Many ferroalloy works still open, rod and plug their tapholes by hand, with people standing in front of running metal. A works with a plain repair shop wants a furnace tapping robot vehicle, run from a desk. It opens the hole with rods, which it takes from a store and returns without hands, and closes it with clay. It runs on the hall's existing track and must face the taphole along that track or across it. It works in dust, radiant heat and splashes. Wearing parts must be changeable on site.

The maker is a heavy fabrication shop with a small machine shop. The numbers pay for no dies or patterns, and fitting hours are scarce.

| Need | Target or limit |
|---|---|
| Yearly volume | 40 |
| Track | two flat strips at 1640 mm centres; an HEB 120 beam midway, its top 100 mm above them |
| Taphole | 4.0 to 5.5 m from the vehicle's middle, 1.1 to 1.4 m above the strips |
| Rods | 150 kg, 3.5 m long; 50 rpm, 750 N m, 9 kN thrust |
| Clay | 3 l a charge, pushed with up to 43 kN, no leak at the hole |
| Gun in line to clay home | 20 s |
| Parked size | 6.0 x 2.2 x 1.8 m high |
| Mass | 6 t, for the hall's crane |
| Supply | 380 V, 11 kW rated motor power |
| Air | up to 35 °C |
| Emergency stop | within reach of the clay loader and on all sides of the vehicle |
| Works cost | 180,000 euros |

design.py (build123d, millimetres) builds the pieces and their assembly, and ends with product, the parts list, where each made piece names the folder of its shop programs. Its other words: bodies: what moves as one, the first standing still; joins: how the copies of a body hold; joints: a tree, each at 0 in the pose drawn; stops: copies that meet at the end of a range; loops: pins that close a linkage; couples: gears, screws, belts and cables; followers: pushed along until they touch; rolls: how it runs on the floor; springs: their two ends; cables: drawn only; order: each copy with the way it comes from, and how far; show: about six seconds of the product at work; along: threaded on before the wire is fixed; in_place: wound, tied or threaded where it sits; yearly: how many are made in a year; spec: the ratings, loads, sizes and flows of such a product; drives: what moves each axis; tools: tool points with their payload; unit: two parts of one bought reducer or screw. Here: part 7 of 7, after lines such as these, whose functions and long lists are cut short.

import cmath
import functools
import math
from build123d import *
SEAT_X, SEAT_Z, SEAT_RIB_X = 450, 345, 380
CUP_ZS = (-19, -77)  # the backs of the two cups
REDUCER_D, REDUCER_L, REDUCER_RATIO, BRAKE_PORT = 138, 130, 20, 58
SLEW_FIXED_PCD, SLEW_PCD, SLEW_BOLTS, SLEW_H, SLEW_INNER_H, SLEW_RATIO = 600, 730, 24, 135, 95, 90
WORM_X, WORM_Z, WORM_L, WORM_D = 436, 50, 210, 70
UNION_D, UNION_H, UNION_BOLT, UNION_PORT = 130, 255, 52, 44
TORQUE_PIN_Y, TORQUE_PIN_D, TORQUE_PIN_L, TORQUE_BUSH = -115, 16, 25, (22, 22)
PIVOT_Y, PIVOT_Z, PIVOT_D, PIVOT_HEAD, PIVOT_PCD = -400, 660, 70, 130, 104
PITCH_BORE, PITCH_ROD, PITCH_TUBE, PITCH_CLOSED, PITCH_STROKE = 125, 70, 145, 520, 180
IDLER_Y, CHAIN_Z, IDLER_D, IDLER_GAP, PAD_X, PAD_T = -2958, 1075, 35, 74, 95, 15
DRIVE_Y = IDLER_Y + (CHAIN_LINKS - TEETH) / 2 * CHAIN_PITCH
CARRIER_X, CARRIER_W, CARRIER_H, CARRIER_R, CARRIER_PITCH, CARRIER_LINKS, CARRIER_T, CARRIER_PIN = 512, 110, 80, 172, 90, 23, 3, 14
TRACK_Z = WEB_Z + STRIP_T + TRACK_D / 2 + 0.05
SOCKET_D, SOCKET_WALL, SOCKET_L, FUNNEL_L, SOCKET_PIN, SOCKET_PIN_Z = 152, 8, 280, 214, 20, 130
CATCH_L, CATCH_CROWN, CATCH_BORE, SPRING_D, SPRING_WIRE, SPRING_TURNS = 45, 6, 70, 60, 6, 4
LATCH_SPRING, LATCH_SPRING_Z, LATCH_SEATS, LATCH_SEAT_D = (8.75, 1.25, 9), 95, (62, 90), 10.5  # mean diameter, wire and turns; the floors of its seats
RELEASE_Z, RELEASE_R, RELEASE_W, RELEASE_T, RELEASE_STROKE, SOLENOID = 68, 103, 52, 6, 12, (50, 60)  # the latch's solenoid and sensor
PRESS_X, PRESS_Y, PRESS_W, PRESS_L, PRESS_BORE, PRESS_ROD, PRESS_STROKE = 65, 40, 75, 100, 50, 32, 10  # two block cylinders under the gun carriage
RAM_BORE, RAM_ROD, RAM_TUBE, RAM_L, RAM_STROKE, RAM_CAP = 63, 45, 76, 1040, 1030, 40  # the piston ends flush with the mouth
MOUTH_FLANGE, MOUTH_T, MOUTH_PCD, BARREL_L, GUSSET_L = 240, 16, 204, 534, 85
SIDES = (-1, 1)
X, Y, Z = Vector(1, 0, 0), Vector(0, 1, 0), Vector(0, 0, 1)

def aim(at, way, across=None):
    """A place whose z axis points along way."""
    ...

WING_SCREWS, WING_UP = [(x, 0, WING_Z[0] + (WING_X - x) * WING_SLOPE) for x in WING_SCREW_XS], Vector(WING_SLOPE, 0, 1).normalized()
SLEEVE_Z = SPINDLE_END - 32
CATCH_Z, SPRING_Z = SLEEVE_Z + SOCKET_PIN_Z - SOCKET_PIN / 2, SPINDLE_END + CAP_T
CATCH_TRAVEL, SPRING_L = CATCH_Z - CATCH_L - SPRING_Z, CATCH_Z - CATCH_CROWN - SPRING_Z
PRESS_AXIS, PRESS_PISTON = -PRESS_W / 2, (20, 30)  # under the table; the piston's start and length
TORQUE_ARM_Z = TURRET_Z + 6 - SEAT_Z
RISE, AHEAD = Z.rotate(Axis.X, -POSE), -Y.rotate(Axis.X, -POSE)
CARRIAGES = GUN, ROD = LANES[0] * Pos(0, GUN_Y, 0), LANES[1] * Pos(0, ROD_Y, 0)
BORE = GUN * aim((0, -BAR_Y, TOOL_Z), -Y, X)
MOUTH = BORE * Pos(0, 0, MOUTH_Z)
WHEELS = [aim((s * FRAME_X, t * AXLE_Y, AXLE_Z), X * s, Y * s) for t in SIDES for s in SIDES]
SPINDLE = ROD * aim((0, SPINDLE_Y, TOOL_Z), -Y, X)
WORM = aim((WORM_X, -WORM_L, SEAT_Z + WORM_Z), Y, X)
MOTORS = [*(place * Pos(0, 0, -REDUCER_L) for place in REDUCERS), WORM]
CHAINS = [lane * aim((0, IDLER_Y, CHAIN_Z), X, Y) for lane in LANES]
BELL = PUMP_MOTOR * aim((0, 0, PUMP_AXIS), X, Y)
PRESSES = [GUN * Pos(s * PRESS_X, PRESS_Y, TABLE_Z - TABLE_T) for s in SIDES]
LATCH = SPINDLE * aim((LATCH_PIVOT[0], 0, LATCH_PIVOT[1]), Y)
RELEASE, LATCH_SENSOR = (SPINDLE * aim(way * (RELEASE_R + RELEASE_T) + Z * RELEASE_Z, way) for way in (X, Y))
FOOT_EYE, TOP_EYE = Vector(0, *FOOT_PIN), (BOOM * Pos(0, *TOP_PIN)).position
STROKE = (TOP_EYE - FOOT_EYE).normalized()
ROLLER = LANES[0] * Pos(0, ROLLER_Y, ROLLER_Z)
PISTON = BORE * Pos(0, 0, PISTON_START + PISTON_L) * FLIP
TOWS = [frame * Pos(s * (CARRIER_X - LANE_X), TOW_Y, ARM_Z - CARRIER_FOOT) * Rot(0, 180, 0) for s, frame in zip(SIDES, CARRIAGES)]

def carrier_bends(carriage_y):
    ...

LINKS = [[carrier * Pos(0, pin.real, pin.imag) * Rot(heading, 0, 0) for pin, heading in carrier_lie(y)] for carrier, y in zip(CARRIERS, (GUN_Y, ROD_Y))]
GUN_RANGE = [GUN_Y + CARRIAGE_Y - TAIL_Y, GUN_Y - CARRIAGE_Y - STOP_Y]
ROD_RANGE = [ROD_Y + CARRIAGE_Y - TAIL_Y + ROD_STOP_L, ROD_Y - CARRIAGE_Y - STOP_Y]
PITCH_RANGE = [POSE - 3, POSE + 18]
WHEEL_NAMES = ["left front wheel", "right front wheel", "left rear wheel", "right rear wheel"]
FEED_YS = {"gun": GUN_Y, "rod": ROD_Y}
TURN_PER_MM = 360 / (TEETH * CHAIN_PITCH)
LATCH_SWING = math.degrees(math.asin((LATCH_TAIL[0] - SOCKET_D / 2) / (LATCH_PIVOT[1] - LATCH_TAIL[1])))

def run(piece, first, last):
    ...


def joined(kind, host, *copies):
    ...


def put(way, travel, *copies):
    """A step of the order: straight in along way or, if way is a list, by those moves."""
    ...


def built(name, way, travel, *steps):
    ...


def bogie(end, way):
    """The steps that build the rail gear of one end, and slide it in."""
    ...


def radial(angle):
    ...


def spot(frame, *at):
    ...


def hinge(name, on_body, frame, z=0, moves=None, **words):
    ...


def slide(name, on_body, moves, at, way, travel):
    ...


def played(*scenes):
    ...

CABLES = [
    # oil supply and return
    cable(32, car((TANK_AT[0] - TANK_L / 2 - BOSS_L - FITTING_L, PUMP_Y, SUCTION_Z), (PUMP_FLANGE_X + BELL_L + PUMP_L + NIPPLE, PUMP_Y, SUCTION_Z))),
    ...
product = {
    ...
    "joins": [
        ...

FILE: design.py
        *joined("press", "Drive axle-2", *run("Bearing cone", 3, 4), *run("Shaft key", 3, 4), *run("Hub key", 3, 4)),
        *joined("press", "Idle axle-1", *run("Bearing cone", 5, 6), *run("Hub key", 5, 6)),
        *joined("press", "Idle axle-2", *run("Bearing cone", 7, 8), *run("Hub key", 7, 8)),
        *joined("press", "Spindle-1", "Spindle cone-1", "Bearing cone-9", *run("Shaft key", 5, 6), *run("Hub key", 9, 10), "Socket hub-1"),
        *joined("press", "Pump motor rotor-1", "Coupling-1"),
        *joined("weld", "Tank shell-1", "Tank front-1", "Tank end-1", "Tank baffle-1", "Tank lid-1", "Suction boss-1", *run("Return boss", 2, 4)),
        *joined("weld", "Tank front-1", "Tank lid-1", "Return boss-1"),
        *joined("weld", "Tank end-1", "Tank lid-1"),
        *joined("snap", "Din rail-1", "Earth terminal-1", "Terminal strip-1", "Breaker-1", "Contactor-1", "Power supply-1", "Fuse block-1", "Safety relay-1", "Controller-1"),
        *joined("weld", "Side lid-1", "Lid strip-1"),
        *joined("weld", "Side lid-2", "Lid strip-2"),
        *joined("weld", "Duct-1", "Duct end-1", *run("Duct rib", 1, 5)),
        *joined("weld", "Side panel-1", "Duct-1"),
        *joined("snap", "Side panel-1", *run("Supply grommet", 1, 2)),
        *joined("weld", "Deck cover-1", "Drip lip-1", *run("Handle", 1, 4)),
        *joined("weld", "Deck cover-2", "Drip lip-2", *run("Handle", 5, 8)),
        *(join for k in range(1, 9) for join in joined("weld", f"Handle-{k}", *run("Handle collar", 2 * k - 1, 2 * k))),

        *joined("weld", "Turret flange-1", *run("Cheek", 1, 4), *run("Turret wing", 1, 2), "Turret web-1", *run("Turret lug", 1, 2), *run("Cheek gusset", 1, 2)),
        *joined("press", "Ring seat-1", *run("Slew dowel", 1, 2)),
        *joined("press", "Turret flange-1", "Access plug-1", *run("Slew dowel", 3, 4)),
        *joined("weld", "Cheek-1", "Turret wing-1", "Cheek gusset-1"),
        *joined("weld", "Cheek-4", "Turret wing-2", "Cheek gusset-2"),
        *joined("weld", "Cheek-2", "Turret web-1"),
        *joined("weld", "Cheek-3", "Turret web-1"),
        *joined("weld", "Boom plate-1", *run("Lane foot", 1, 2), "Gun nose-1", "Rod nose-1", "Nose tie-1", "Tail floor-1", *run("Outrigger", 1, 8),
                *run("Outrigger knee", 1, 8), *run("Blanket strap", 1, 4), *run("Blanket stud", 1, 2), *run("Boom lug", 1, 2), *run("Cradle", 1, 2)),
        *([f"Outrigger knee-{k}", f"Outrigger-{k}", "weld"] for k in range(1, 9)),
        *joined("weld", "Lane foot-1", *run("Lane web", 1, 2)),
        *joined("weld", "Lane foot-2", *run("Lane web", 3, 4)),
        *joined("weld", "Lane web-1", "Lane top-1", "Nose top-1"),
        *joined("weld", "Lane web-2", "Lane top-1", "Nose top-1"),
        *joined("weld", "Lane web-3", "Lane top-2", "Nose top-2"),
        *joined("weld", "Lane web-4", "Lane top-2", "Nose top-2"),
        *joined("weld", "Lane top-1", "Chain rail-1", "Nose stop-1", "Tail wall-1", "Stop seat-1"),
        *joined("weld", "Lane top-2", "Chain rail-2", "Nose stop-2", "Tail wall-1", "Stop seat-1"),
        *joined("weld", "Nose top-1", "Gun nose-1"),
        *joined("weld", "Nose top-2", "Rod nose-1"),
        *joined("weld", "Gun nose-1", "Nose tie-1", *run("Nose rib", 1, 2), "Nose shelf-1", "Nose prop-1"),
        *joined("weld", "Rod nose-1", "Nose tie-1", *run("Nose rib", 3, 4), *run("Nose shelf", 2, 3)),
        *joined("weld", "Nose rib-1", "Nose shelf-1"),
        *joined("weld", "Nose rib-2", "Nose shelf-1"),
        *joined("weld", "Nose rib-3", *run("Nose shelf", 2, 3)),
        *joined("weld", "Nose rib-4", *run("Nose shelf", 2, 3)),
        *joined("weld", "Tail floor-1", "Tail wall-1", *run("Stop ledge", 1, 2), *run("Cover tab", 13, 16)),
        *joined("weld", "Tail wall-1", *run("Rod stop", 1, 2), *run("Cover tab", 9, 12)),
        *joined("weld", "Cradle-1", "Cradle hub-1"),
        *joined("weld", "Cradle-2", "Cradle hub-2"),
        *joined("press", "Cradle hub-1", *run("Pivot bush", 1, 2)),
        *joined("press", "Cradle hub-2", *run("Pivot bush", 3, 4)),
        *joined("press", "Support roller-1", *run("Roller bush", 1, 2)),
        *joined("weld", "Stand foot-1", "Stand upright-1"),
        *joined("weld", "Stand foot-2", "Stand upright-2"),
        *joined("weld", "Gun table-1", *run("Carriage bar", 1, 2), "Chain anchor-1", "Gun bulkhead-1", *run("Gun gusset", 1, 2), *run("Press stop", 1, 2)),
        *joined("weld", "Carriage table-1", *run("Carriage bar", 3, 4), "Chain anchor-2", "Head plate-1"),
        *joined("weld", "Carriage bar-1", "Bumper seat-1", "Bumper seat-3", *run("Jack lug", 1, 2)),
        *joined("weld", "Carriage bar-2", "Bumper seat-2", "Bumper seat-4", *run("Jack lug", 3, 4)),
        *joined("weld", "Carriage bar-3", "Bumper seat-5", "Bumper seat-7", *run("Jack lug", 5, 6)),
        *joined("weld", "Carriage bar-4", "Bumper seat-6", "Bumper seat-8", *run("Jack lug", 7, 8)),
        *joined("weld", "Gun bulkhead-1", *run("Gun gusset", 1, 2)),
        *joined("weld", "Head plate-1", "Spindle stand-1", *run("Spindle gusset", 1, 2), *run("Cover tab", 17, 20)),
        *joined("weld", "Spindle stand-1", *run("Spindle gusset", 1, 2)),
        *joined("weld", "Push rod-1", "Rod guide-1", "Clay piston-1"),
        *joined("weld", "Gun tube-1", *run("Gun ring", 1, 3), "Gun flange-1", *run("Short fin", 1, 8), *run("Long fin", 1, 8)),
        *joined("weld", "Gun ring-1", *run("Long fin", 1, 4)),
        *joined("weld", "Gun ring-2", *run("Long fin", 1, 8)),
        *joined("weld", "Gun ring-3", *run("Long fin", 5, 8), "Loader-1"),
        *joined("weld", "Loader-1", "Mouth flange-1", "Crest-1", "Keel-1", *run("Loader rib", 1, 6), *run("Loader gusset", 1, 2)),
        *joined("weld", "Mouth flange-1", *run("Loader gusset", 1, 2)),
        *joined("weld", "Barrel-1", "Mouth flange-2", *run("Barrel gusset", 1, 6)),
        *joined("weld", "Mouth flange-2", *run("Barrel gusset", 1, 6)),
        *joined("weld", "Gun hood-1", "Gun hood front-1", "Gun hood end-1", *run("Gun arm post", 1, 2), "Gun arm-1"),
        *joined("snap", "Gun hood-1", "Hood grommet-1"),
        *joined("weld", "Gun arm post-1", "Gun arm-1"),
        *joined("weld", "Gun arm post-2", "Gun arm-1"),
        *joined("weld", "Socket hub-1", "Socket sleeve-1"),
        *joined("weld", "Socket sleeve-1", "Socket funnel-1", *run("Latch lug", 1, 2)),
        *joined("press", "Latch pin-1", *run("Latch lug", 1, 2)),
        *joined("press", "Socket funnel-1", "Socket pin-1"),
        *joined("weld", "Rod hood-1", "Rod hood front-1", "Rod hood end-1", *run("Rod arm post", 1, 2), "Rod arm-1"),
        *joined("snap", "Rod hood-1", "Hood grommet-2"),
        *joined("weld", "Rod arm post-1", "Rod arm-1"),
        *joined("weld", "Rod arm post-2", "Rod arm-1"),
        *joined("weld", "Left shelf-1", "Left shelf end-1", "End box-1"),
        *joined("weld", "Right shelf-1", "Right shelf end-1", "End box-2"),
        *joined("weld", "End box-1", "End box wall-1"),
        *joined("weld", "End box-2", "End box wall-2"),
        *joined("snap", "Left shelf-1", "Shelf grommet-1"),
        *joined("snap", "Right shelf-1", "Shelf grommet-2"),
        *joined("weld", "Shield back-1", *run("Shield edge", 1, 2)),
        *joined("weld", "Low tail cover-1", "Low tail end-1"),
        *joined("weld", "Tall tail cover-1", "Tall tail end-1"),
    ],
    "joints": [
        *(hinge(name, "car", aim(place.position, X), s * CUP_ZS[0]) for name, place, s in zip(WHEEL_NAMES, WHEELS, SIDES * 2)),
        *(hinge(name, "car", aim(place.position, X)) for name, place in zip(("left rotor", "right rotor"), MOTORS)),
        hinge("pump shaft", "car", BELL),
        hinge("slew", "car", Pos(0, 0, SEAT_Z + WORM_Z), moves="turret", range=[-180, 180]),
        hinge("slew worm", "car", WORM, WORM_L),
        hinge("union", "car", Pos(0, 0, SEAT_Z), UNION_H / 2),
        hinge("pitch", "turret", aim((0, PIVOT_Y, PIVOT_Z), X), moves="boom", range=PITCH_RANGE),
        hinge("pitch barrel", "turret", aim(FOOT_EYE, X), range=[-10, 35]),
        slide("pitch rod", "pitch barrel", "pitch rod", TOP_EYE, STROKE, [PITCH_CLOSED - (TOP_EYE - FOOT_EYE).length, PITCH_CLOSED + PITCH_STROKE - (TOP_EYE - FOOT_EYE).length]),
        slide("gun feed", "boom", "gun carriage", spot(GUN, 0, 0, TRACK_Z), AHEAD, GUN_RANGE),
        slide("rod feed", "boom", "rod carriage", spot(ROD, 0, 0, TRACK_Z), AHEAD, ROD_RANGE),
        slide("clay ram", "gun carriage", "clay ram", BORE.position, AHEAD, [0, RAM_STROKE]),
        slide("gun press", "gun carriage", "carriage clamp", spot(PRESSES[0], 0, PRESS_L / 2, PRESS_AXIS), -AHEAD, [0, PRESS_STROKE]),
        hinge("tool roll", "rod carriage", SPINDLE, CUP_ZS[0], moves="spindle"),
        hinge("spindle rotor", "rod carriage", MOTORS[2]),
        slide("tool catch", "spindle", "tool catch", spot(SPINDLE, 0, 0, CATCH_Z - CATCH_L / 2), -AHEAD, [0, CATCH_TRAVEL]),
        hinge("tool latch", "spindle", LATCH, range=[0, LATCH_SWING]),
        slide("latch release", "rod carriage", "latch release", spot(RELEASE, 0, 0, SOLENOID[1] / 2), -X, [0, RELEASE_STROKE]),
        *(hinge(name, "boom", chain * Pos(DRIVE_Y - IDLER_Y, 0, 0)) for name, chain in zip(("gun sprocket", "rod sprocket"), CHAINS)),
        *(hinge(name, "boom", chain) for name, chain in zip(("gun idler", "rod idler"), CHAINS)),
        hinge("support roller", "boom", ROLLER * aim((0, 0, 0), X)),
        *(hinge(f"{lane} link {k + 1}", f"{lane} link {k}" if k else "boom", aim(link.position, X), range=[-bend, 31 - bend], limp=True)
          for (lane, y), chain in zip(FEED_YS.items(), LINKS) for k, (link, bend) in enumerate(zip(chain, carrier_bends(y)))),
    ],
    "loops": [{"between": ["pitch rod", "boom"], "at": list(TOP_EYE), "axis": [1, 0, 0]},
              {"between": ["union", "turret"], "type": "slot", "at": [0, TORQUE_PIN_Y, SEAT_Z + TORQUE_ARM_Z + 6], "axis": [0, 0, 1], "along": [0, 1, 0]},
              *({"between": [f"{lane} link {CARRIER_LINKS}", f"{lane} carriage"], "at": list(tow.position), "axis": [1, 0, 0]} for lane, tow in zip(FEED_YS, TOWS))],
    "stops": [
        {"joint": "gun feed", "at": GUN_RANGE[0], "between": ["Bumper-3", "Tail wall-1"]},
        {"joint": "gun feed", "at": GUN_RANGE[1], "between": ["Bumper-1", "Nose stop-1"]},
        {"joint": "rod feed", "at": ROD_RANGE[0], "between": ["Bumper-7", "Rod stop-1"]},
        {"joint": "rod feed", "at": ROD_RANGE[1], "between": ["Bumper-5", "Nose stop-2"]},
        {"joint": "clay ram", "at": 0, "between": ["Ram rod-1", "Ram barrel-1"]},
        {"joint": "clay ram", "at": RAM_STROKE, "between": ["Ram rod-1", "Ram barrel-1"]},
        {"joint": "tool catch", "at": 0, "between": ["Catch plunger-1", "Socket pin-1"]},
        {"joint": "tool catch", "at": CATCH_TRAVEL, "between": ["Catch plunger-1", "Socket cap-1"]},
        {"joint": "tool latch", "at": 0, "between": ["Tool latch-1", "Socket sleeve-1"]},
        {"joint": "tool latch", "at": LATCH_SWING, "between": ["Tool latch-1", "Socket hub-1"]},
        *({"joint": "latch release", "at": end, "between": ["Latch plunger-1", "Latch solenoid-1"]} for end in (0, RELEASE_STROKE)),
        *({"joint": "gun press", "at": end, "between": ["Press rod-1", "Press cylinder-1"]} for end in (0, PRESS_STROKE)),
    ],
    "springs": [{"copy": "Catch spring-1", "from": ["spindle", spot(SPINDLE, 0, 0, SPRING_Z)], "to": ["tool catch", spot(SPINDLE, 0, 0, SPRING_Z + SPRING_L)]},
                {"copy": "Latch spring-1", "from": ["spindle", spot(SPINDLE, LATCH_SEATS[0], 0, LATCH_SPRING_Z)], "to": ["tool latch", spot(SPINDLE, LATCH_SEATS[1], 0, LATCH_SPRING_Z)]}],
    "followers": [{"joint": "tool latch", "between": ["Tool latch-1", "Latch plunger-1"], "toward": -1}],
    "couples": [
        *({"follows": rotor, "drive": joint, "ratio": REDUCER_RATIO, "between": [f"Reducer sun-{k}", f"Reducer carrier-{k}"], "unit": True}
          for k, (rotor, joint) in enumerate((("left rotor", WHEEL_NAMES[0]), ("right rotor", WHEEL_NAMES[1]), ("spindle rotor", "tool roll")), 1)),
        {"follows": "slew worm", "drive": "slew", "ratio": SLEW_RATIO, "between": ["Slew worm-1", "Slew ring-1"], "unit": True},
        *({"follows": f"{lane} sprocket", "drive": f"{lane} feed", "ratio": TURN_PER_MM, "between": [f"Drive sprocket-{k}", f"Chain anchor-{k}"], "belt": f"Feed chain-{k}"}
          for k, lane in enumerate(("gun", "rod"), 1)),
        *({"follows": f"{lane} idler", "drive": f"{lane} sprocket", "between": [f"Drive sprocket-{k}", f"Idler sprocket-{k}"], "belt": f"Feed chain-{k}"} for k,
          lane in enumerate(("gun", "rod"), 1)),
    ],
    "rolls": {"along": [0, -1, 0], "wheels": [[name, f"Wheel-{k}"] for k, name in enumerate(WHEEL_NAMES, 1)]},
    # Peak figures are for 14 MPa across the motor or cylinder, pitch at its shortest lever of 316.
    # Speeds are for one axis at a time; the controller shares out the pump's 45 l/min, so that its pressure stands: rodding at 60 rpm (38 l/min) leaves 100 mm/s of feed.
    # The ram runs only while both rail clamps are shut and the gun feed presses. Its own oil clamps the carriage to the lane and pushes it on harder than the clay
    # pushes it back, so the mouth stays sealed and the chain carries the feed's thrust alone. The rail clamps and the slew's worm hold that force at rest.
    "drives": [
        *({"joint": WHEEL_NAMES[k], "by": [f"Orbit motor-{k + 1}", f"Orbit rotor-{k + 1}"], "rated": 850, "peak": 1000, "speed": 190, "brake": True} for k in range(2)),
        {"joint": "slew", "by": ["Slew motor-1", "Slew rotor-1"], "rated": 7000, "peak": 8600, "speed": 10, "brake": True},
        {"joint": "pitch", "by": ["Pitch barrel-1", "Pitch rod-1"], "rated": 34000, "peak": 37000, "speed": 5, "brake": True},
        {"joint": "gun feed", "by": ["Feed motor-1", "Feed rotor-1"], "rated": 10800, "peak": 11900, "speed": 700, "brake": True},
        {"joint": "rod feed", "by": ["Feed motor-2", "Feed rotor-2"], "rated": 10800, "peak": 11900, "speed": 700, "brake": True},
        {"joint": "clay ram", "by": ["Ram barrel-1", "Ram rod-1"], "rated": 31400, "peak": 43000, "speed": 150},
        {"joint": "gun press", "by": ["Press cylinder-1", "Press rod-1"], "rated": 39200, "peak": 54900, "speed": 20},  # both cylinders together
        {"joint": "latch release", "by": ["Latch solenoid-1", "Latch plunger-1"], "rated": 80, "peak": 80, "speed": 100},
        {"joint": "tool roll", "by": ["Orbit motor-3", "Orbit rotor-3"], "rated": 850, "peak": 1000, "speed": 360, "brake": True},
    ],
    "tools": [{"on": "Barrel-1", "at": spot(MOUTH, 0, 0, MOUTH_T + BARREL_L), "payload_kg": 10},
              {"on": "Socket sleeve-1", "at": spot(SPINDLE, 0, 0, SLEEVE_Z + SOCKET_L), "payload_kg": 150}],
    "cables": CABLES,
    "order": [
        {"put": ["Ring seat-1"]},
        put(-Z, 300, *run("Seat rib", 1, 2)),
        put(-Y, 100, "Bulkhead-1"),
        put(Y, 100, "Bulkhead-2"),
        put(Z, 100, *run("Ledge", 1, 2)),
        put(-X, 150, "Side beam-1"),
        put(X, 150, "Side beam-2"),
        put(-Y, 50, *run("Beam cap", 1, 2)),
        put(Y, 50, *run("Beam cap", 3, 4)),
        put(Z, 250, *run("Wheel plate", 1, 4)),
        put(-Y, 50, "End beam-1"),
        put(Y, 50, "End beam-2"),
        put(-Z, 220, *run("Tunnel wall", 1, 4)),
        put(-Z, 150, *run("Guide rail", 1, 2)),
        put(-Z, 150, *run("Guide ramp", 1, 4)),
        put(Z, 250, *run("End plate", 1, 4)),
        put(Z, 320, "Front floor-1"),
        put(Z, 320, "Rear floor-1"),
        put(-X, 100, "Hook seat-1", "Hook seat-3"),
        put(X, 100, "Hook seat-2", "Hook seat-4"),
        put(-X, 50, "Lifting lug-1", "Lifting lug-3"),
        put(X, 50, "Lifting lug-2", "Lifting lug-4"),
        put(-X, 60, "Panel post-1", "Panel post-3"),
        put(X, 60, "Panel post-2", "Panel post-4"),
        put(Z, 320, *run("Side band", 1, 3), "Vent band-1"),
        put(-Y, 50, "End band-1"),
        put(Y, 50, "End band-2"),
        put(Z, 50, *run("Cover tab", 1, 8)),
        *bogie(1, -Y),
        *bogie(2, Y),
        put(Z, 120, *run("Bogie bolt", 1, 8)),
        put(-Y, 100, "Guide plate-1"),
        put(Y, 100, "Guide plate-2"),
        put(-Y, 40, *run("Guide plate bolt", 1, 4)),
        put(Y, 40, *run("Guide plate bolt", 5, 8)),
        *built("buffer 1", -Y, 50,
               {"put": ["Buffer flange-1"]},
               put(-Y, 30, "Buffer stub-1")),
        *built("buffer 2", -Y, 50,
               {"put": ["Buffer flange-2"]},
               put(-Y, 30, "Buffer stub-2")),
        *built("buffer 3", Y, 50,
               {"put": ["Buffer flange-3"]},
               put(Y, 30, "Buffer stub-3")),
        *built("buffer 4", Y, 50,
               {"put": ["Buffer flange-4"]},
               put(Y, 30, "Buffer stub-4")),
        put(-Y, 30, *run("Buffer bolt", 1, 12)),
        put(Y, 30, *run("Buffer bolt", 13, 24)),
        put(-X, 40, "Hook plate-1", "Hook plate-3"),
        put(X, 40, "Hook plate-2", "Hook plate-4"),
        put(-X, 40, *run("Hook screw", 1, 4), *run("Hook screw", 9, 12)),
        put(X, 40, *run("Hook screw", 5, 8), *run("Hook screw", 13, 16)),
        *built("cartridge 1", -X, 450,
               {"put": ["Cartridge-1"]},
               put(-X, 60, "Bearing cup-1", "Bearing cone-1"),
               put(-X, 30, "Shaft seal-1"),
               put(-X, 220, "Drive axle-1"),
               put(X, 120, "Bearing cup-2", "Bearing cone-2"),
               put(X, 100, "Lock nut-1"),
               put(Y, 40, "Shaft key-1"),
               put(-Y, 40, "Shaft key-2"),
               put(X, 80, "Reducer case-1", "Reducer carrier-1", "Reducer sun-1"),
               put(X, 150, *run("Reducer screw", 1, 4)),
               put(X, 70, "Orbit motor-1", "Orbit rotor-1"),
               put(X, 45, *run("Motor screw", 1, 2)),
               put(Y, 40, "Hub key-1"),
               put(-Y, 40, "Hub key-2")),
        put(-X, 50, *run("Cartridge bolt", 1, 6)),
        *built("cartridge 2", X, 450,
               {"put": ["Cartridge-2"]},
               put(X, 60, "Bearing cup-3", "Bearing cone-3"),
               put(X, 30, "Shaft seal-2"),
               put(X, 220, "Drive axle-2"),
               put(-X, 120, "Bearing cup-4", "Bearing cone-4"),
               put(-X, 100, "Lock nut-2"),
               put(-Y, 40, "Shaft key-3"),
               put(Y, 40, "Shaft key-4"),
               put(-X, 80, "Reducer case-2", "Reducer carrier-2", "Reducer sun-2"),
               put(-X, 150, *run("Reducer screw", 5, 8)),
               put(-X, 70, "Orbit motor-2", "Orbit rotor-2"),
               put(-X, 45, *run("Motor screw", 3, 4)),
               put(-Y, 40, "Hub key-3"),
               put(Y, 40, "Hub key-4")),
        put(X, 50, *run("Cartridge bolt", 7, 12)),
        *built("cartridge 3", -X, 200,
               {"put": ["Cartridge-3"]},
               put(-X, 60, "Bearing cup-5", "Bearing cone-5"),
               put(-X, 30, "Shaft seal-3"),
               put(-X, 220, "Idle axle-1"),
               put(X, 120, "Bearing cup-6", "Bearing cone-6"),
               put(X, 100, "Lock nut-3"),
               put(X, 50, "Marker screw-1"),
               put(X, 30, "Hub cap-1"),
               put(X, 35, *run("Hub cap bolt", 1, 4)),
               put(X, 30, "Angle sensor-1"),
               put(X, 20, *run("Sensor screw", 1, 2)),
               put(Y, 40, "Hub key-5"),
               put(-Y, 40, "Hub key-6")),
        put(-X, 50, *run("Cartridge bolt", 13, 18)),
        *built("cartridge 4", X, 200,
               {"put": ["Cartridge-4"]},
               put(X, 60, "Bearing cup-7", "Bearing cone-7"),
               put(X, 30, "Shaft seal-4"),
               put(X, 220, "Idle axle-2"),
               put(-X, 120, "Bearing cup-8", "Bearing cone-8"),
               put(-X, 100, "Lock nut-4"),
               put(-X, 50, "Marker screw-2"),
               put(-X, 30, "Hub cap-2"),
               put(-X, 35, *run("Hub cap bolt", 5, 8)),
               put(-X, 30, "Angle sensor-2"),
               put(-X, 20, *run("Sensor screw", 3, 4)),
               put(-Y, 40, "Hub key-7"),
               put(Y, 40, "Hub key-8")),
        put(X, 50, *run("Cartridge bolt", 19, 24)),
        put(-X, 100, "Wheel-1", "Wheel-3"),
        put(X, 100, "Wheel-2", "Wheel-4"),
        put(-X, 40, "Wheel cap-1", "Wheel cap-3"),
        put(X, 40, "Wheel cap-2", "Wheel cap-4"),
        put(-X, 40, *run("Cap bolt", 1, 2), *run("Cap bolt", 5, 6)),
        put(X, 40, *run("Cap bolt", 3, 4), *run("Cap bolt", 7, 8)),
        put(-Z, 50, *run("Motor foot bolt", 1, 4)),
        *built("pump set", Z, 300,
               {"put": ["Pump motor-1", "Pump motor rotor-1"]},
               put(X, 80, "Coupling-1"),
               put(X, 130, "Bell housing-1"),
               put(X, 40, *run("Bell bolt", 1, 4)),
               put(X, 60, "Pump-1", "Pump rotor-1"),
               put(X, 45, *run("Pump screw", 1, 2))),
        *(put([Z * 16, Y * -90, Z * 300], 0, f"Motor foot {part}-1", f"Motor foot {part}-3") for part in ("washer", "nut")),
        *(put([Z * 16, Y * 35, Z * 300], 0, f"Motor foot {part}-2", f"Motor foot {part}-4") for part in ("washer", "nut")),
        *built("tank", Z, 300,
               {"put": ["Tank shell-1"]},
               put(-Y, 50, "Tank front-1"),
               put(Y, 50, "Tank end-1"),
               put(Z, 250, "Tank baffle-1"),
               put(Z, 50, "Tank lid-1"),
               put(-X, 30, "Suction boss-1"),
               put(-Y, 30, "Return boss-1"),
               put(-X, 30, *run("Return boss", 2, 3)),
               put(-Z, 30, "Return boss-4"),
               put(-Z, 30, "Drain plug-1"),
               put(-Y, 30, "Line fitting-7"),
               put(-X, 30, *run("Line fitting", 8, 9)),
               put(-X, 25, "Suction fitting-1")),
        put(Z, 26, *run("Tank bolt", 1, 4)),
        put(Z, 60, "Cleaning cover-1"),
        put(Z, 30, *run("Cleaning cover bolt", 1, 6)),
        put(Z, 60, "Breather-1"),
        put(Z, 180, "Oil switch-1"),
        *built("filter", Z, 300,
               {"put": ["Pressure filter-1"]},
               put(-Y, 30, "Check valve-1")),
        *built("accumulator", Z, 300,
               {"put": ["Accumulator-1"]},
               put(-X, 90, "Shut-off valve-1", "Dump valve-1")),
        put(Z, 300, *run("Block bolt", 1, 4)),
        put(Z, 300, "Oil cooler-1"),
        put(Z, 30, *run("Cooler bolt", 1, 4)),
        *built("valve bank 1", Z, 300,
               {"put": ["Manifold-1"]},
               put(Z, 40, *run("Valve", 1, 5)),
               put(Z, 60, *run("Valve screw", 1, 20)),
               put(-Y, 80, "Port fitting-1", "Port fitting-5", "Port fitting-7"),
               put(Y, 80, *run("Port fitting", 2, 4), "Port fitting-6", "Port fitting-8"),
               put(-Y, 80, *run("Port plug", 1, 2)),
               put(-X, 30, *run("Line fitting", 1, 2)),
               put(X, 30, *run("Line fitting", 3, 4))),
        put(Z, 120, *run("Manifold screw", 1, 2)),
        put(Z, 300, "Cabinet-1"),
        put(Z, 26, *run("Enclosure screw", 1, 4)),
        put(Z, 220, "Din rail-1"),
        put(Z, 18, *run("Din rail screw", 1, 2)),
        put(Z, 220, "Earth terminal-1"),
        put(Z, 220, "Terminal strip-1"),
        put(Z, 220, "Breaker-1"),
        put(Z, 220, "Contactor-1"),
        put(Z, 220, "Power supply-1"),
        put(Z, 220, "Fuse block-1"),
        put(Z, 220, "Safety relay-1"),
        put(Z, 220, "Controller-1"),
        put(Z, 300, "Earth lug-1"),
        put(Z, 300, "Earth bolt-1"),
        put(Z, 200, *run("Standoff", 1, 4)),
        put(Z, 200, "Driver board-1"),
        put(Z, 16, *run("Board screw", 1, 4)),
        put(Z, 90, "Cabinet lid-1"),
        put(Z, 22, *run("Lid screw", 1, 4)),
        put(Z, 40, *run("Slew dowel", 1, 2)),
        *built("slew drive", Z, 250,
               {"put": ["Slew housing-1", "Slew ring-1", "Slew worm-1"]},
               put(-Y, 70, "Slew motor-1", "Slew rotor-1"),
               put(-Y, 45, *run("Motor screw", 7, 8))),
        put(Z, 130, *run("Slew seat bolt", 1, 24)),
        put(Z, 100, "Centre deck-1"),
        put(Z, 30, *run("Centre deck bolt", 1, 4)),
        put(Z, 100, *run("Side deck", 1, 2)),
        *(step for k in (1, 2) for step in built(f"side lid {k}", Z, 100, {"put": [f"Side lid-{k}"]}, put(Z, 20, f"Lid strip-{k}"))),
        put(Z, 35, *run("Side lid bolt", 1, 4)),
        put(-X, 30, *run("Upstand bolt", 1, 3)),
        put(X, 30, *run("Upstand bolt", 4, 6)),
        put(X, 20, *run("Upstand nut", 1, 3)),
        put(-X, 20, *run("Upstand nut", 4, 6)),
        *built("duct panel", -X, 100,
               {"put": ["Duct-1"]},
               put(-X, 80, "Duct end-1", *run("Duct rib", 1, 5)),
               put(X, 50, "Side panel-1"),
               put(X, 20, *run("Supply grommet", 1, 2)),
               put(Y, 50, "Control inlet-1"),
               put(-Y, 20, "Control nut-1"),
               put(Y, 50, "Supply inlet-1"),
               put(-Y, 20, "Inlet nut-1")),
        *built("stop panel", X, 100,
               {"put": ["Side panel-2"]},
               put(X, 60, "Stop button-1"),
               put(X, 60, "Sounder-1"),
               put(-X, 60, "Sounder nut-1"),
               put(-X, 60, "Stop nut-1")),
        put(-X, 35, *run("Panel bolt", 1, 4)),
        put(X, 35, *run("Panel bolt", 5, 8)),
        put(-X, 40, "Duct cover-1"),
        put(-X, 26, *run("Duct screw", 1, 9)),
        *built("deck cover 1", Z, 60,
               {"put": ["Deck cover-1"]},
               put(Y, 50, "Drip lip-1"),
               put(Z, 30, *run("Handle collar", 1, 8)),
               put(Z, 30, *run("Handle", 1, 4))),
        *built("deck cover 2", Z, 60,
               {"put": ["Deck cover-2"]},
               put(-Y, 50, "Drip lip-2"),
               put(Z, 30, *run("Handle collar", 9, 16)),
               put(Z, 30, *run("Handle", 5, 8))),
        put(Z, 30, *run("Cover screw", 1, 8)),
        *built("turret", Z, 100,
               {"put": ["Turret flange-1"]},
               put(Z, 300, *run("Cheek", 1, 4)),
               put(Z, 250, *run("Turret wing", 1, 2), *run("Cheek gusset", 1, 2)),
               put(WING_UP.rotate(Axis.Z, 180), 20, *run("Turret wing bolt", 1, 2)),
               put(WING_UP, 20, *run("Turret wing bolt", 3, 4)),
               put(Z, 250, "Turret web-1"),
               put(Z, 250, *run("Turret lug", 1, 2)),
               put(-Z, 40, *run("Slew dowel", 3, 4))),
        put(Z, 60, *run("Turret bolt", 1, 24)),
        put(Z, 450, "Union stem-1", "Union housing-1"),
        put(Z, 60, "Union bush-1"),
        put(Z, 60, "Union screw-1"),
        put(Z, 30, "Access plug-1"),
        put(-Z, 50, *run("Union stem bolt", 1, 4)),
        put(Z, 400, "Pitch barrel-1", "Pitch rod-1"),
        put(-X, 125, "Cylinder pin-1"),
        put(-X, 40, *run("Cylinder pin bolt", 1, 2)),
        *built("boom", RISE, 450,
               {"put": ["Boom plate-1"]},
               put(RISE, 50, *run("Lane foot", 1, 2)),
               put(RISE, 50, *run("Lane web", 1, 4)),
               put(RISE, 160, *run("Wear strip", 1, 4)),
               put(RISE, 160, *run("Strip screw", 1, 64)),
               put(RISE, 60, *run("Lane top", 1, 2)),
               put(RISE, 60, *run("Nose top", 1, 2)),
               put(RISE, 50, *run("Chain rail", 1, 2)),
               put(AHEAD, 50, "Gun nose-1"),
               put(AHEAD, 50, "Rod nose-1"),
               put(AHEAD, 50, "Nose tie-1"),
               put(AHEAD, 50, *run("Nose rib", 1, 4)),
               put(AHEAD, 70, *run("Nose shelf", 1, 3)),
               put(AHEAD, 70, "Nose prop-1"),
               put(RISE, 100, *run("Nose stop", 1, 2)),
               put(-AHEAD, 50, "Tail floor-1"),
               put(RISE, 200, "Tail wall-1"),
               put(AHEAD, 50, *run("Rod stop", 1, 2)),
               put(RISE, 120, "Stop seat-1", *run("Stop ledge", 1, 2)),
               put(RISE, 60, *run("Cover tab", 9, 16)),
               put(-X, 50, "Outrigger-1", "Outrigger-3", "Outrigger-5", "Outrigger-7"),
               put(X, 50, "Outrigger-2", "Outrigger-4", "Outrigger-6", "Outrigger-8"),
               put(-RISE, 60, *run("Outrigger knee", 1, 8)),
               put(-RISE, 60, *run("Blanket strap", 1, 4), *run("Blanket stud", 1, 2)),
               put(-RISE, 60, *run("Boom lug", 1, 2)),
               put(-RISE, 60, *run("Cradle", 1, 2)),
               put(-X, 80, "Cradle hub-1"),
               put(X, 80, "Cradle hub-2"),
               put(-X, 50, "Pivot bush-1", "Pivot bush-3"),
               put(X, 50, "Pivot bush-2", "Pivot bush-4")),
        put(-X, 140, "Pivot pin-1"),
        put(X, 140, "Pivot pin-2"),
        put(-X, 20, "Grease nipple-1"),
        put(X, 20, "Grease nipple-2"),
        put(-X, 40, *run("Pivot pin bolt", 1, 3)),
        put(X, 40, *run("Pivot pin bolt", 4, 6)),
        put(-X, 160, "Cylinder pin-2"),
        put(-X, 40, *run("Cylinder pin bolt", 3, 4)),
        put(RISE, 200, "Idler sprocket-1", "Idler race-1"),
        put(RISE, 200, "Idler sprocket-2", "Idler race-2"),
        put(-X, 220, "Idler axle-1"),
        put(X, 220, "Idler axle-2"),
        put(-X, 75, "Idler sleeve-1", "Idler sleeve-3"),
        put(X, 75, "Idler sleeve-2", "Idler sleeve-4"),
        put(-X, 30, "Idler pad-1", "Idler pad-3"),
        put(X, 30, "Idler pad-2", "Idler pad-4"),
        put(-X, 40, "Idler screw-1", "Idler screw-3"),
        put(X, 40, "Idler screw-2", "Idler screw-4"),
        *built("support roller", RISE, 120,
               {"put": ["Roller fork-1"]},
               *built("bushed roller", RISE, 120,
                      {"put": ["Support roller-1"]},
                      put(-X, 40, "Roller bush-1"),
                      put(X, 40, "Roller bush-2")),
               put(-X, 170, "Roller pin-1")),
        put(AHEAD, 60, *run("Fork washer", 1, 4)),
        put(AHEAD, 50, *run("Fork bolt", 1, 4)),
        *built("feed stand 1", RISE, 250,
               {"put": ["Stand foot-1"]},
               put(RISE, 50, "Stand upright-1")),
        *built("feed stand 2", RISE, 250,
               {"put": ["Stand foot-2"]},
               put(RISE, 50, "Stand upright-2")),
        *(put([AHEAD * 50, X * s * 450], 0, f"Tension {part}-{k}") for part in ("nut", "screw") for k, s in enumerate(SIDES, 1)),
        put(-X, 100, "Feed motor-1", "Feed rotor-1"),
        put(X, 100, "Feed motor-2", "Feed rotor-2"),
        put(X, 55, *run("Feed motor screw", 1, 4)),
        put(-X, 55, *run("Feed motor screw", 5, 8)),
        put(X, 70, "Drive sprocket-1"),
        put(-X, 70, "Drive sprocket-2"),
        put(X, 20, "Shaft washer-1"),
        put(-X, 20, "Shaft washer-2"),
        put(X, 35, "Marker screw-3"),
        put(-X, 35, "Marker screw-4"),
        put(RISE, 200, *run("Sensor bracket", 1, 2)),
        put(RISE, 26, *run("Sensor bracket screw", 1, 4)),
        put(X, 30, "Angle sensor-3"),
        put(-X, 30, "Angle sensor-4"),
        put(X, 20, *run("Sensor screw", 5, 6)),
        put(-X, 20, *run("Sensor screw", 7, 8)),
        *built("carriage lock", RISE, 150,
               {"put": ["Carriage clamp-1"]},
               *(put(AHEAD, 40, f"Press cylinder-{k}", f"Press rod-{k}") for k in (1, 2))),
        {"put": ["Feed chain-1"], "in_place": "threaded"},
        {"put": ["Feed chain-2"], "in_place": "threaded"},
        put(-RISE, 20, *run("Stand washer", 1, 8)),
        put(-RISE, 50, *run("Stand bolt", 1, 8)),
        *built("valve bank 2", RISE, 650,
               {"put": ["Manifold-2"]},
               put(RISE, 40, *run("Valve", 6, 10)),
               put(RISE, 60, *run("Valve screw", 21, 40)),
               put(AHEAD, 80, "Port fitting-9", "Port fitting-11", "Port fitting-13", "Port fitting-15", "Roll fitting-1"),
               put(-AHEAD, 80, "Port fitting-10", "Port fitting-12", "Port fitting-14", "Port fitting-16", "Roll fitting-2"),
               put(X, 80, *run("Line plug", 1, 2)),
               put(-X, 30, *run("Line fitting", 5, 6))),
        put(RISE, 120, *run("Manifold screw", 3, 4)),
        put(-AHEAD, 120, "Junction box-1"),
        put(-AHEAD, 26, *run("Enclosure screw", 5, 8)),
        put(-AHEAD, 100, *run("Standoff", 5, 8)),
        put(-AHEAD, 100, "Driver board-2"),
        put(-AHEAD, 16, *run("Board screw", 5, 8)),
        put(-AHEAD, 100, "Boom terminals-1"),
        put(-AHEAD, 100, *run("Boom terminal screw", 1, 2)),
        put(-AHEAD, 90, "Junction lid-1"),
        put(-AHEAD, 22, *run("Lid screw", 5, 8)),
        *built("gun carriage", RISE, 200,
               {"put": ["Gun table-1"]},
               put(-RISE, 80, *run("Carriage bar", 1, 2)),
               put(-RISE, 90, "Chain anchor-1", *run("Press stop", 1, 2)),
               put(-X, 40, *run("Jack lug", 1, 2)),
               put(X, 40, *run("Jack lug", 3, 4)),
               put(AHEAD, 40, *run("Bumper seat", 1, 2)),
               put(-AHEAD, 40, *run("Bumper seat", 3, 4)),
               put(RISE, 50, "Gun bulkhead-1"),
               put(RISE, 240, *run("Gun gusset", 1, 2)),
               put(-X, 20, "Bar cap-1"),
               put(X, 20, "Bar cap-2"),
               put(-X, 40, "Bar cap bolt-1"),
               put(X, 40, "Bar cap bolt-2"),
               put(AHEAD, 40, *run("Bumper", 1, 2)),
               put(-AHEAD, 40, *run("Bumper", 3, 4)),
               put(AHEAD, 30, *run("Bumper screw", 1, 8)),
               put(-AHEAD, 30, *run("Bumper screw", 9, 16))),
        put(RISE, 40, *run("Press screw", 1, 8)),
        *built("track roller 1", -X, 120,
               {"put": ["Roller bracket-1"]},
               put(X, 40, "Track stud-1", "Track roller-1"),
               put(-X, 30, "Shaft washer-3"),
               put(-X, 35, "Track bolt-1")),
        *built("track roller 2", -X, 120,
               {"put": ["Roller bracket-2"]},
               put(X, 40, "Track stud-2", "Track roller-2"),
               put(-X, 30, "Shaft washer-4"),
               put(-X, 35, "Track bolt-2")),
        *built("track roller 3", [X * 150, RISE * 600], 120,
               {"put": ["Roller bracket-3"]},
               put(-X, 40, "Track stud-3", "Track roller-3"),
               put(X, 30, "Shaft washer-5"),
               put(X, 35, "Track bolt-3")),
        *built("track roller 4", [X * 150, RISE * 600], 120,
               {"put": ["Roller bracket-4"]},
               put(-X, 40, "Track stud-4", "Track roller-4"),
               put(X, 30, "Shaft washer-6"),
               put(X, 35, "Track bolt-4")),
        put(-X, 40, *run("Jack nut", 1, 2)),
        put(X, 40, *run("Jack nut", 3, 4)),
        put(RISE, 65, *run("Jack screw", 1, 4)),
        put(-X, 65, *run("Bracket bolt", 1, 8)),
        put([X * 85, RISE * 600], 0, *run("Bracket bolt", 9, 16)),
        *built("rod carriage", RISE, 200,
               {"put": ["Carriage table-1"]},
               put(-RISE, 80, *run("Carriage bar", 3, 4)),
               put(-RISE, 90, "Chain anchor-2"),
               put(-X, 40, *run("Jack lug", 5, 6)),
               put(X, 40, *run("Jack lug", 7, 8)),
               put(AHEAD, 40, *run("Bumper seat", 5, 6)),
               put(-AHEAD, 40, *run("Bumper seat", 7, 8)),
               put(RISE, 50, "Head plate-1"),
               put(RISE, 50, "Spindle stand-1"),
               put(RISE, 220, *run("Spindle gusset", 1, 2)),
               put(RISE, 50, *run("Cover tab", 17, 20)),
               put(-X, 20, "Bar cap-3"),
               put(X, 20, "Bar cap-4"),
               put(-X, 40, "Bar cap bolt-3"),
               put(X, 40, "Bar cap bolt-4"),
               put(AHEAD, 40, *run("Bumper", 5, 6)),
               put(-AHEAD, 40, *run("Bumper", 7, 8)),
               put(AHEAD, 30, *run("Bumper screw", 17, 24)),
               put(-AHEAD, 30, *run("Bumper screw", 25, 32))),
        *built("track roller 6", [X * -125, AHEAD * 700, RISE * 300], 120,
               {"put": ["Roller bracket-6"]},
               put(X, 40, "Track stud-6", "Track roller-6"),
               put(-X, 30, "Shaft washer-8"),
               put(-X, 35, "Track bolt-6")),
        *built("track roller 5", [X * -125, AHEAD * 700, RISE * 300], 120,
               {"put": ["Roller bracket-5"]},
               put(X, 40, "Track stud-5", "Track roller-5"),
               put(-X, 30, "Shaft washer-7"),
               put(-X, 35, "Track bolt-5")),
        *built("track roller 7", X, 120,
               {"put": ["Roller bracket-7"]},
               put(-X, 40, "Track stud-7", "Track roller-7"),
               put(X, 30, "Shaft washer-9"),
               put(X, 35, "Track bolt-7")),

        *built("track roller 8", X, 120,
               {"put": ["Roller bracket-8"]},
               put(-X, 40, "Track stud-8", "Track roller-8"),
               put(X, 30, "Shaft washer-10"),
               put(X, 35, "Track bolt-8")),
        put(-X, 40, *run("Jack nut", 5, 6)),
        put(X, 40, *run("Jack nut", 7, 8)),
        put(RISE, 75, *run("Jack screw", 5, 8)),
        put([X * -80, AHEAD * 700, RISE * 300], 0, *run("Bracket bolt", 17, 24)),
        put(X, 65, *run("Bracket bolt", 25, 32)),
        put(AHEAD, 1100, "Ram barrel-1", "Ram rod-1"),
        put(RISE, 30, *run("Port fitting", 17, 18)),
        put(-X, 30, "Port fitting-19"),
        put(X, 30, "Port fitting-20"),
        put([RISE * -20, AHEAD * -80], 0, "Port fitting-21"),
        *built("push rod", AHEAD, 80,
               {"put": ["Push rod-1"]},
               put(-AHEAD, 40, "Rod guide-1"),
               put(AHEAD, 40, "Clay piston-1"),
               put(AHEAD, 50, "Piston ring-1"),
               put(AHEAD, 40, "Piston face-1")),
        put(RISE, 120, "Gun guard-1"),
        *built("gun", AHEAD, 2600,
               {"put": ["Gun tube-1"]},
               put(AHEAD, 2300, *run("Gun ring", 1, 3)),
               put(-AHEAD, 40, "Gun flange-1"),
               put(X, 70, "Short fin-1"),
               put(radial(45), 70, "Short fin-2"),
               put(RISE, 70, "Short fin-3"),
               put(radial(135), 70, "Short fin-4"),
               put(-X, 70, "Short fin-5"),
               put(radial(225), 70, "Short fin-6"),
               put(-RISE, 70, "Short fin-7"),
               put(radial(315), 70, "Short fin-8"),
               put(X, 70, "Long fin-1", "Long fin-5"),
               put(RISE, 70, "Long fin-2", "Long fin-6"),
               put(-X, 70, "Long fin-3", "Long fin-7"),
               put(-RISE, 70, "Long fin-4", "Long fin-8"),
               put(AHEAD, 50, "Loader-1"),
               put(AHEAD, 50, "Mouth flange-1"),
               put(RISE, 60, "Crest-1"),
               put(-RISE, 60, "Keel-1"),
               put(X, 120, "Loader rib-1", "Loader rib-3", "Loader rib-5"),
               put(-X, 120, "Loader rib-2", "Loader rib-4", "Loader rib-6"),
               put(radial(30), 60, "Loader gusset-1"),
               put(radial(150), 60, "Loader gusset-2")),
        put(-AHEAD, 80, *run("Gun bolt", 1, 8)),
        *built("barrel", AHEAD, 60,
               {"put": ["Barrel-1"]},
               put(-AHEAD, 50, "Mouth flange-2"),
               put(X, 70, "Barrel gusset-1"),
               put(radial(60), 70, "Barrel gusset-2"),
               put(radial(120), 70, "Barrel gusset-3"),
               put(-X, 70, "Barrel gusset-4"),
               put(radial(240), 70, "Barrel gusset-5"),
               put(radial(300), 70, "Barrel gusset-6")),
        put(AHEAD, 65, *run("Barrel bolt", 1, 3)),
        put([AHEAD * -28, RISE * 150], 0, "Barrel nut-1"),
        put([AHEAD * -28, -X * 150], 0, "Barrel nut-2"),
        put([AHEAD * -28, X * 150], 0, "Barrel nut-3"),
        *built("gun hood", RISE, 320,
               {"put": ["Gun hood-1"]},
               put(AHEAD, 30, "Gun hood front-1"),
               put(-AHEAD, 30, "Gun hood end-1"),
               put(-X, 60, *run("Gun arm post", 1, 2)),
               put(RISE, 130, "Gun arm-1"),
               put(X, 20, "Hood grommet-1"),
               put(-X, 26, *run("Hood clip screw", 1, 3)),
               put(X, 20, *run("Hood clip nut", 1, 3))),
        put(RISE, 26, *run("Gun hood bolt", 1, 6)),
        *built("rod spindle", AHEAD, 540,
               {"put": ["Spindle housing-1"]},
               put(AHEAD, 60, "Spindle cup-1", "Spindle cone-1"),
               put(AHEAD, 30, "Spindle seal-1"),
               put(AHEAD, 310, "Spindle-1"),
               put(-AHEAD, 120, "Bearing cup-9", "Bearing cone-9"),
               put(-AHEAD, 100, "Lock nut-5"),
               put(-X, 40, "Shaft key-5"),
               put(X, 40, "Shaft key-6"),
               put(-AHEAD, 80, "Reducer case-3", "Reducer carrier-3", "Reducer sun-3"),
               put(-AHEAD, 150, *run("Reducer screw", 9, 12)),
               put(-AHEAD, 70, "Orbit motor-3", "Orbit rotor-3"),
               put(-AHEAD, 45, *run("Motor screw", 5, 6)),
               put(-X, 40, "Hub key-9"),
               put(X, 40, "Hub key-10")),
        put(AHEAD, 50, *run("Spindle screw", 1, 6)),
        *built("socket", AHEAD, 130,
               {"put": ["Socket hub-1"]},
               put(AHEAD, 60, "Socket sleeve-1"),
               put(AHEAD, 240, "Socket funnel-1"),
               put(X, 30, *run("Latch lug", 1, 2))),
        put(AHEAD, 280, "Socket cap-1"),
        put(AHEAD, 280, *run("Cap bolt", 9, 10)),
        put(AHEAD, 280, "Catch spring-1"),
        put(AHEAD, 280, "Catch plunger-1"),
        put(-X, 170, "Socket pin-1"),
        put(X, 100, "Latch spring-1"),
        put(X, 100, "Tool latch-1"),
        put(RISE, 100, "Latch pin-1"),
        put(RISE, 220, "Release bracket-1"),
        put(RISE, 30, *run("Release screw", 1, 2)),
        put(X, 40, "Latch solenoid-1", "Latch plunger-1"),
        put(RISE, 30, "Latch sensor-1"),
        put(RISE, 90, "Latch sensor nut-1"),
        *built("rod hood", RISE, 400,
               {"put": ["Rod hood-1"]},
               put(AHEAD, 30, "Rod hood front-1"),
               put(-AHEAD, 30, "Rod hood end-1"),
               put(X, 60, *run("Rod arm post", 1, 2)),
               put(RISE, 130, "Rod arm-1"),
               put(-X, 20, "Hood grommet-2")),
        put(-X, 30, *run("Rod hood screw", 1, 2)),
        put(X, 30, *run("Rod hood screw", 3, 4)),
        *built("left shelf", -X, 400,
               {"put": ["Left shelf-1"]},
               put(AHEAD, 30, "Left shelf end-1")),
        *built("right shelf", X, 400,
               {"put": ["Right shelf-1"]},
               put(AHEAD, 30, "Right shelf end-1")),
        put(-X, 300, "Carrier end-1", "Carrier end-3", *run("Carrier outer link", 1, 12), *run("Carrier inner link", 1, 11)),
        put(X, 300, "Carrier end-2", "Carrier end-4", *run("Carrier outer link", 13, 24), *run("Carrier inner link", 12, 22)),
        put(-RISE, 150, *run("Carrier bolt", 1, 4)),
        put(RISE, 150, *run("Carrier bolt", 5, 8)),
        *built("end box 1", RISE, 120,
               {"put": ["End box-1"]},
               put(AHEAD, 30, "End box wall-1")),
        *built("end box 2", RISE, 120,
               {"put": ["End box-2"]},
               put(AHEAD, 30, "End box wall-2")),
        put(-RISE, 20, *run("Shelf grommet", 1, 2)),
        put(RISE, 30, *run("Shelf bolt", 1, 8)),
        *built("shield frame", [AHEAD * 280, Z * -300], 80,
               {"put": ["Shield back-1"]},
               put(RISE, 420, *run("Shield edge", 1, 2))),
        put(AHEAD, 30, *run("Ear screw", 1, 4)),
        put(AHEAD, 100, "Heat shield-1"),
        put(AHEAD, 40, *run("Shield spacer", 1, 6)),
        put(AHEAD, 30, *run("Shield washer", 1, 6)),
        put(AHEAD, 45, *run("Shield screw", 1, 6)),
        put(AHEAD, 2300, "Blanket-1"),
        put(-RISE, 55, *run("Blanket spacer", 1, 4)),
        put(-RISE, 30, *run("Shield washer", 7, 10)),
        put(-RISE, 65, *run("Blanket screw", 1, 4)),
        put(RISE, 120, "Nose guard-1"),
        put(-X, 50, *run("Guard screw", 1, 2), *run("Guard cap screw", 1, 2)),
        put(X, 50, *run("Guard screw", 3, 4), *run("Guard cap screw", 3, 4)),
        *built("low tail cover", RISE, 650,
               {"put": ["Low tail cover-1"]},
               put(-AHEAD, 30, "Low tail end-1")),
        *built("tall tail cover", RISE, 650,
               {"put": ["Tall tail cover-1"]},
               put(-AHEAD, 30, "Tall tail end-1")),
        put(RISE, 30, *run("Tail cover screw", 1, 4)),
        put(-AHEAD, 30, *run("Tail cover screw", 5, 8)),
        *(put(RISE, 120, f"Stop box-{k}", f"Stop head-{k}") for k in (1, 2, 3)),
        put(RISE, 80, *run("Stop box screw", 1, 6)),
    ],
    "show": played(
        ({"roll": 500, "slew": -12, "pitch": 3, "rod feed": 1650, "tool roll": 360}, 1.5),
        ({"rod feed": -450, "tool roll": 720, "slew": 10}, 1.2),
        ({"gun feed": 2700, "pitch": 5}, 1.3),
        ({"clay ram": RAM_STROKE, "gun feed": 2703, "gun press": 3}, 0.8),
        ({"clay ram": 0, "gun press": 0, "gun feed": 0, "rod feed": 0, "pitch": 0, "slew": 0, "roll": 0}, 1.6)),
    "spec": {"grams": 5100000, "volts": 380, "watts": 11000,
             "loads": [{"on": "Barrel-1", "newtons": 67000, "way": list(-AHEAD), "at": spot(MOUTH, 0, 0, MOUTH_T + BARREL_L)},  # feed and press cylinders hold the mouth on the taphole
                       {"on": "Piston face-1", "newtons": 43000, "way": list(-AHEAD), "at": list(PISTON.position)}]},  # the ram stalls on the clay
}
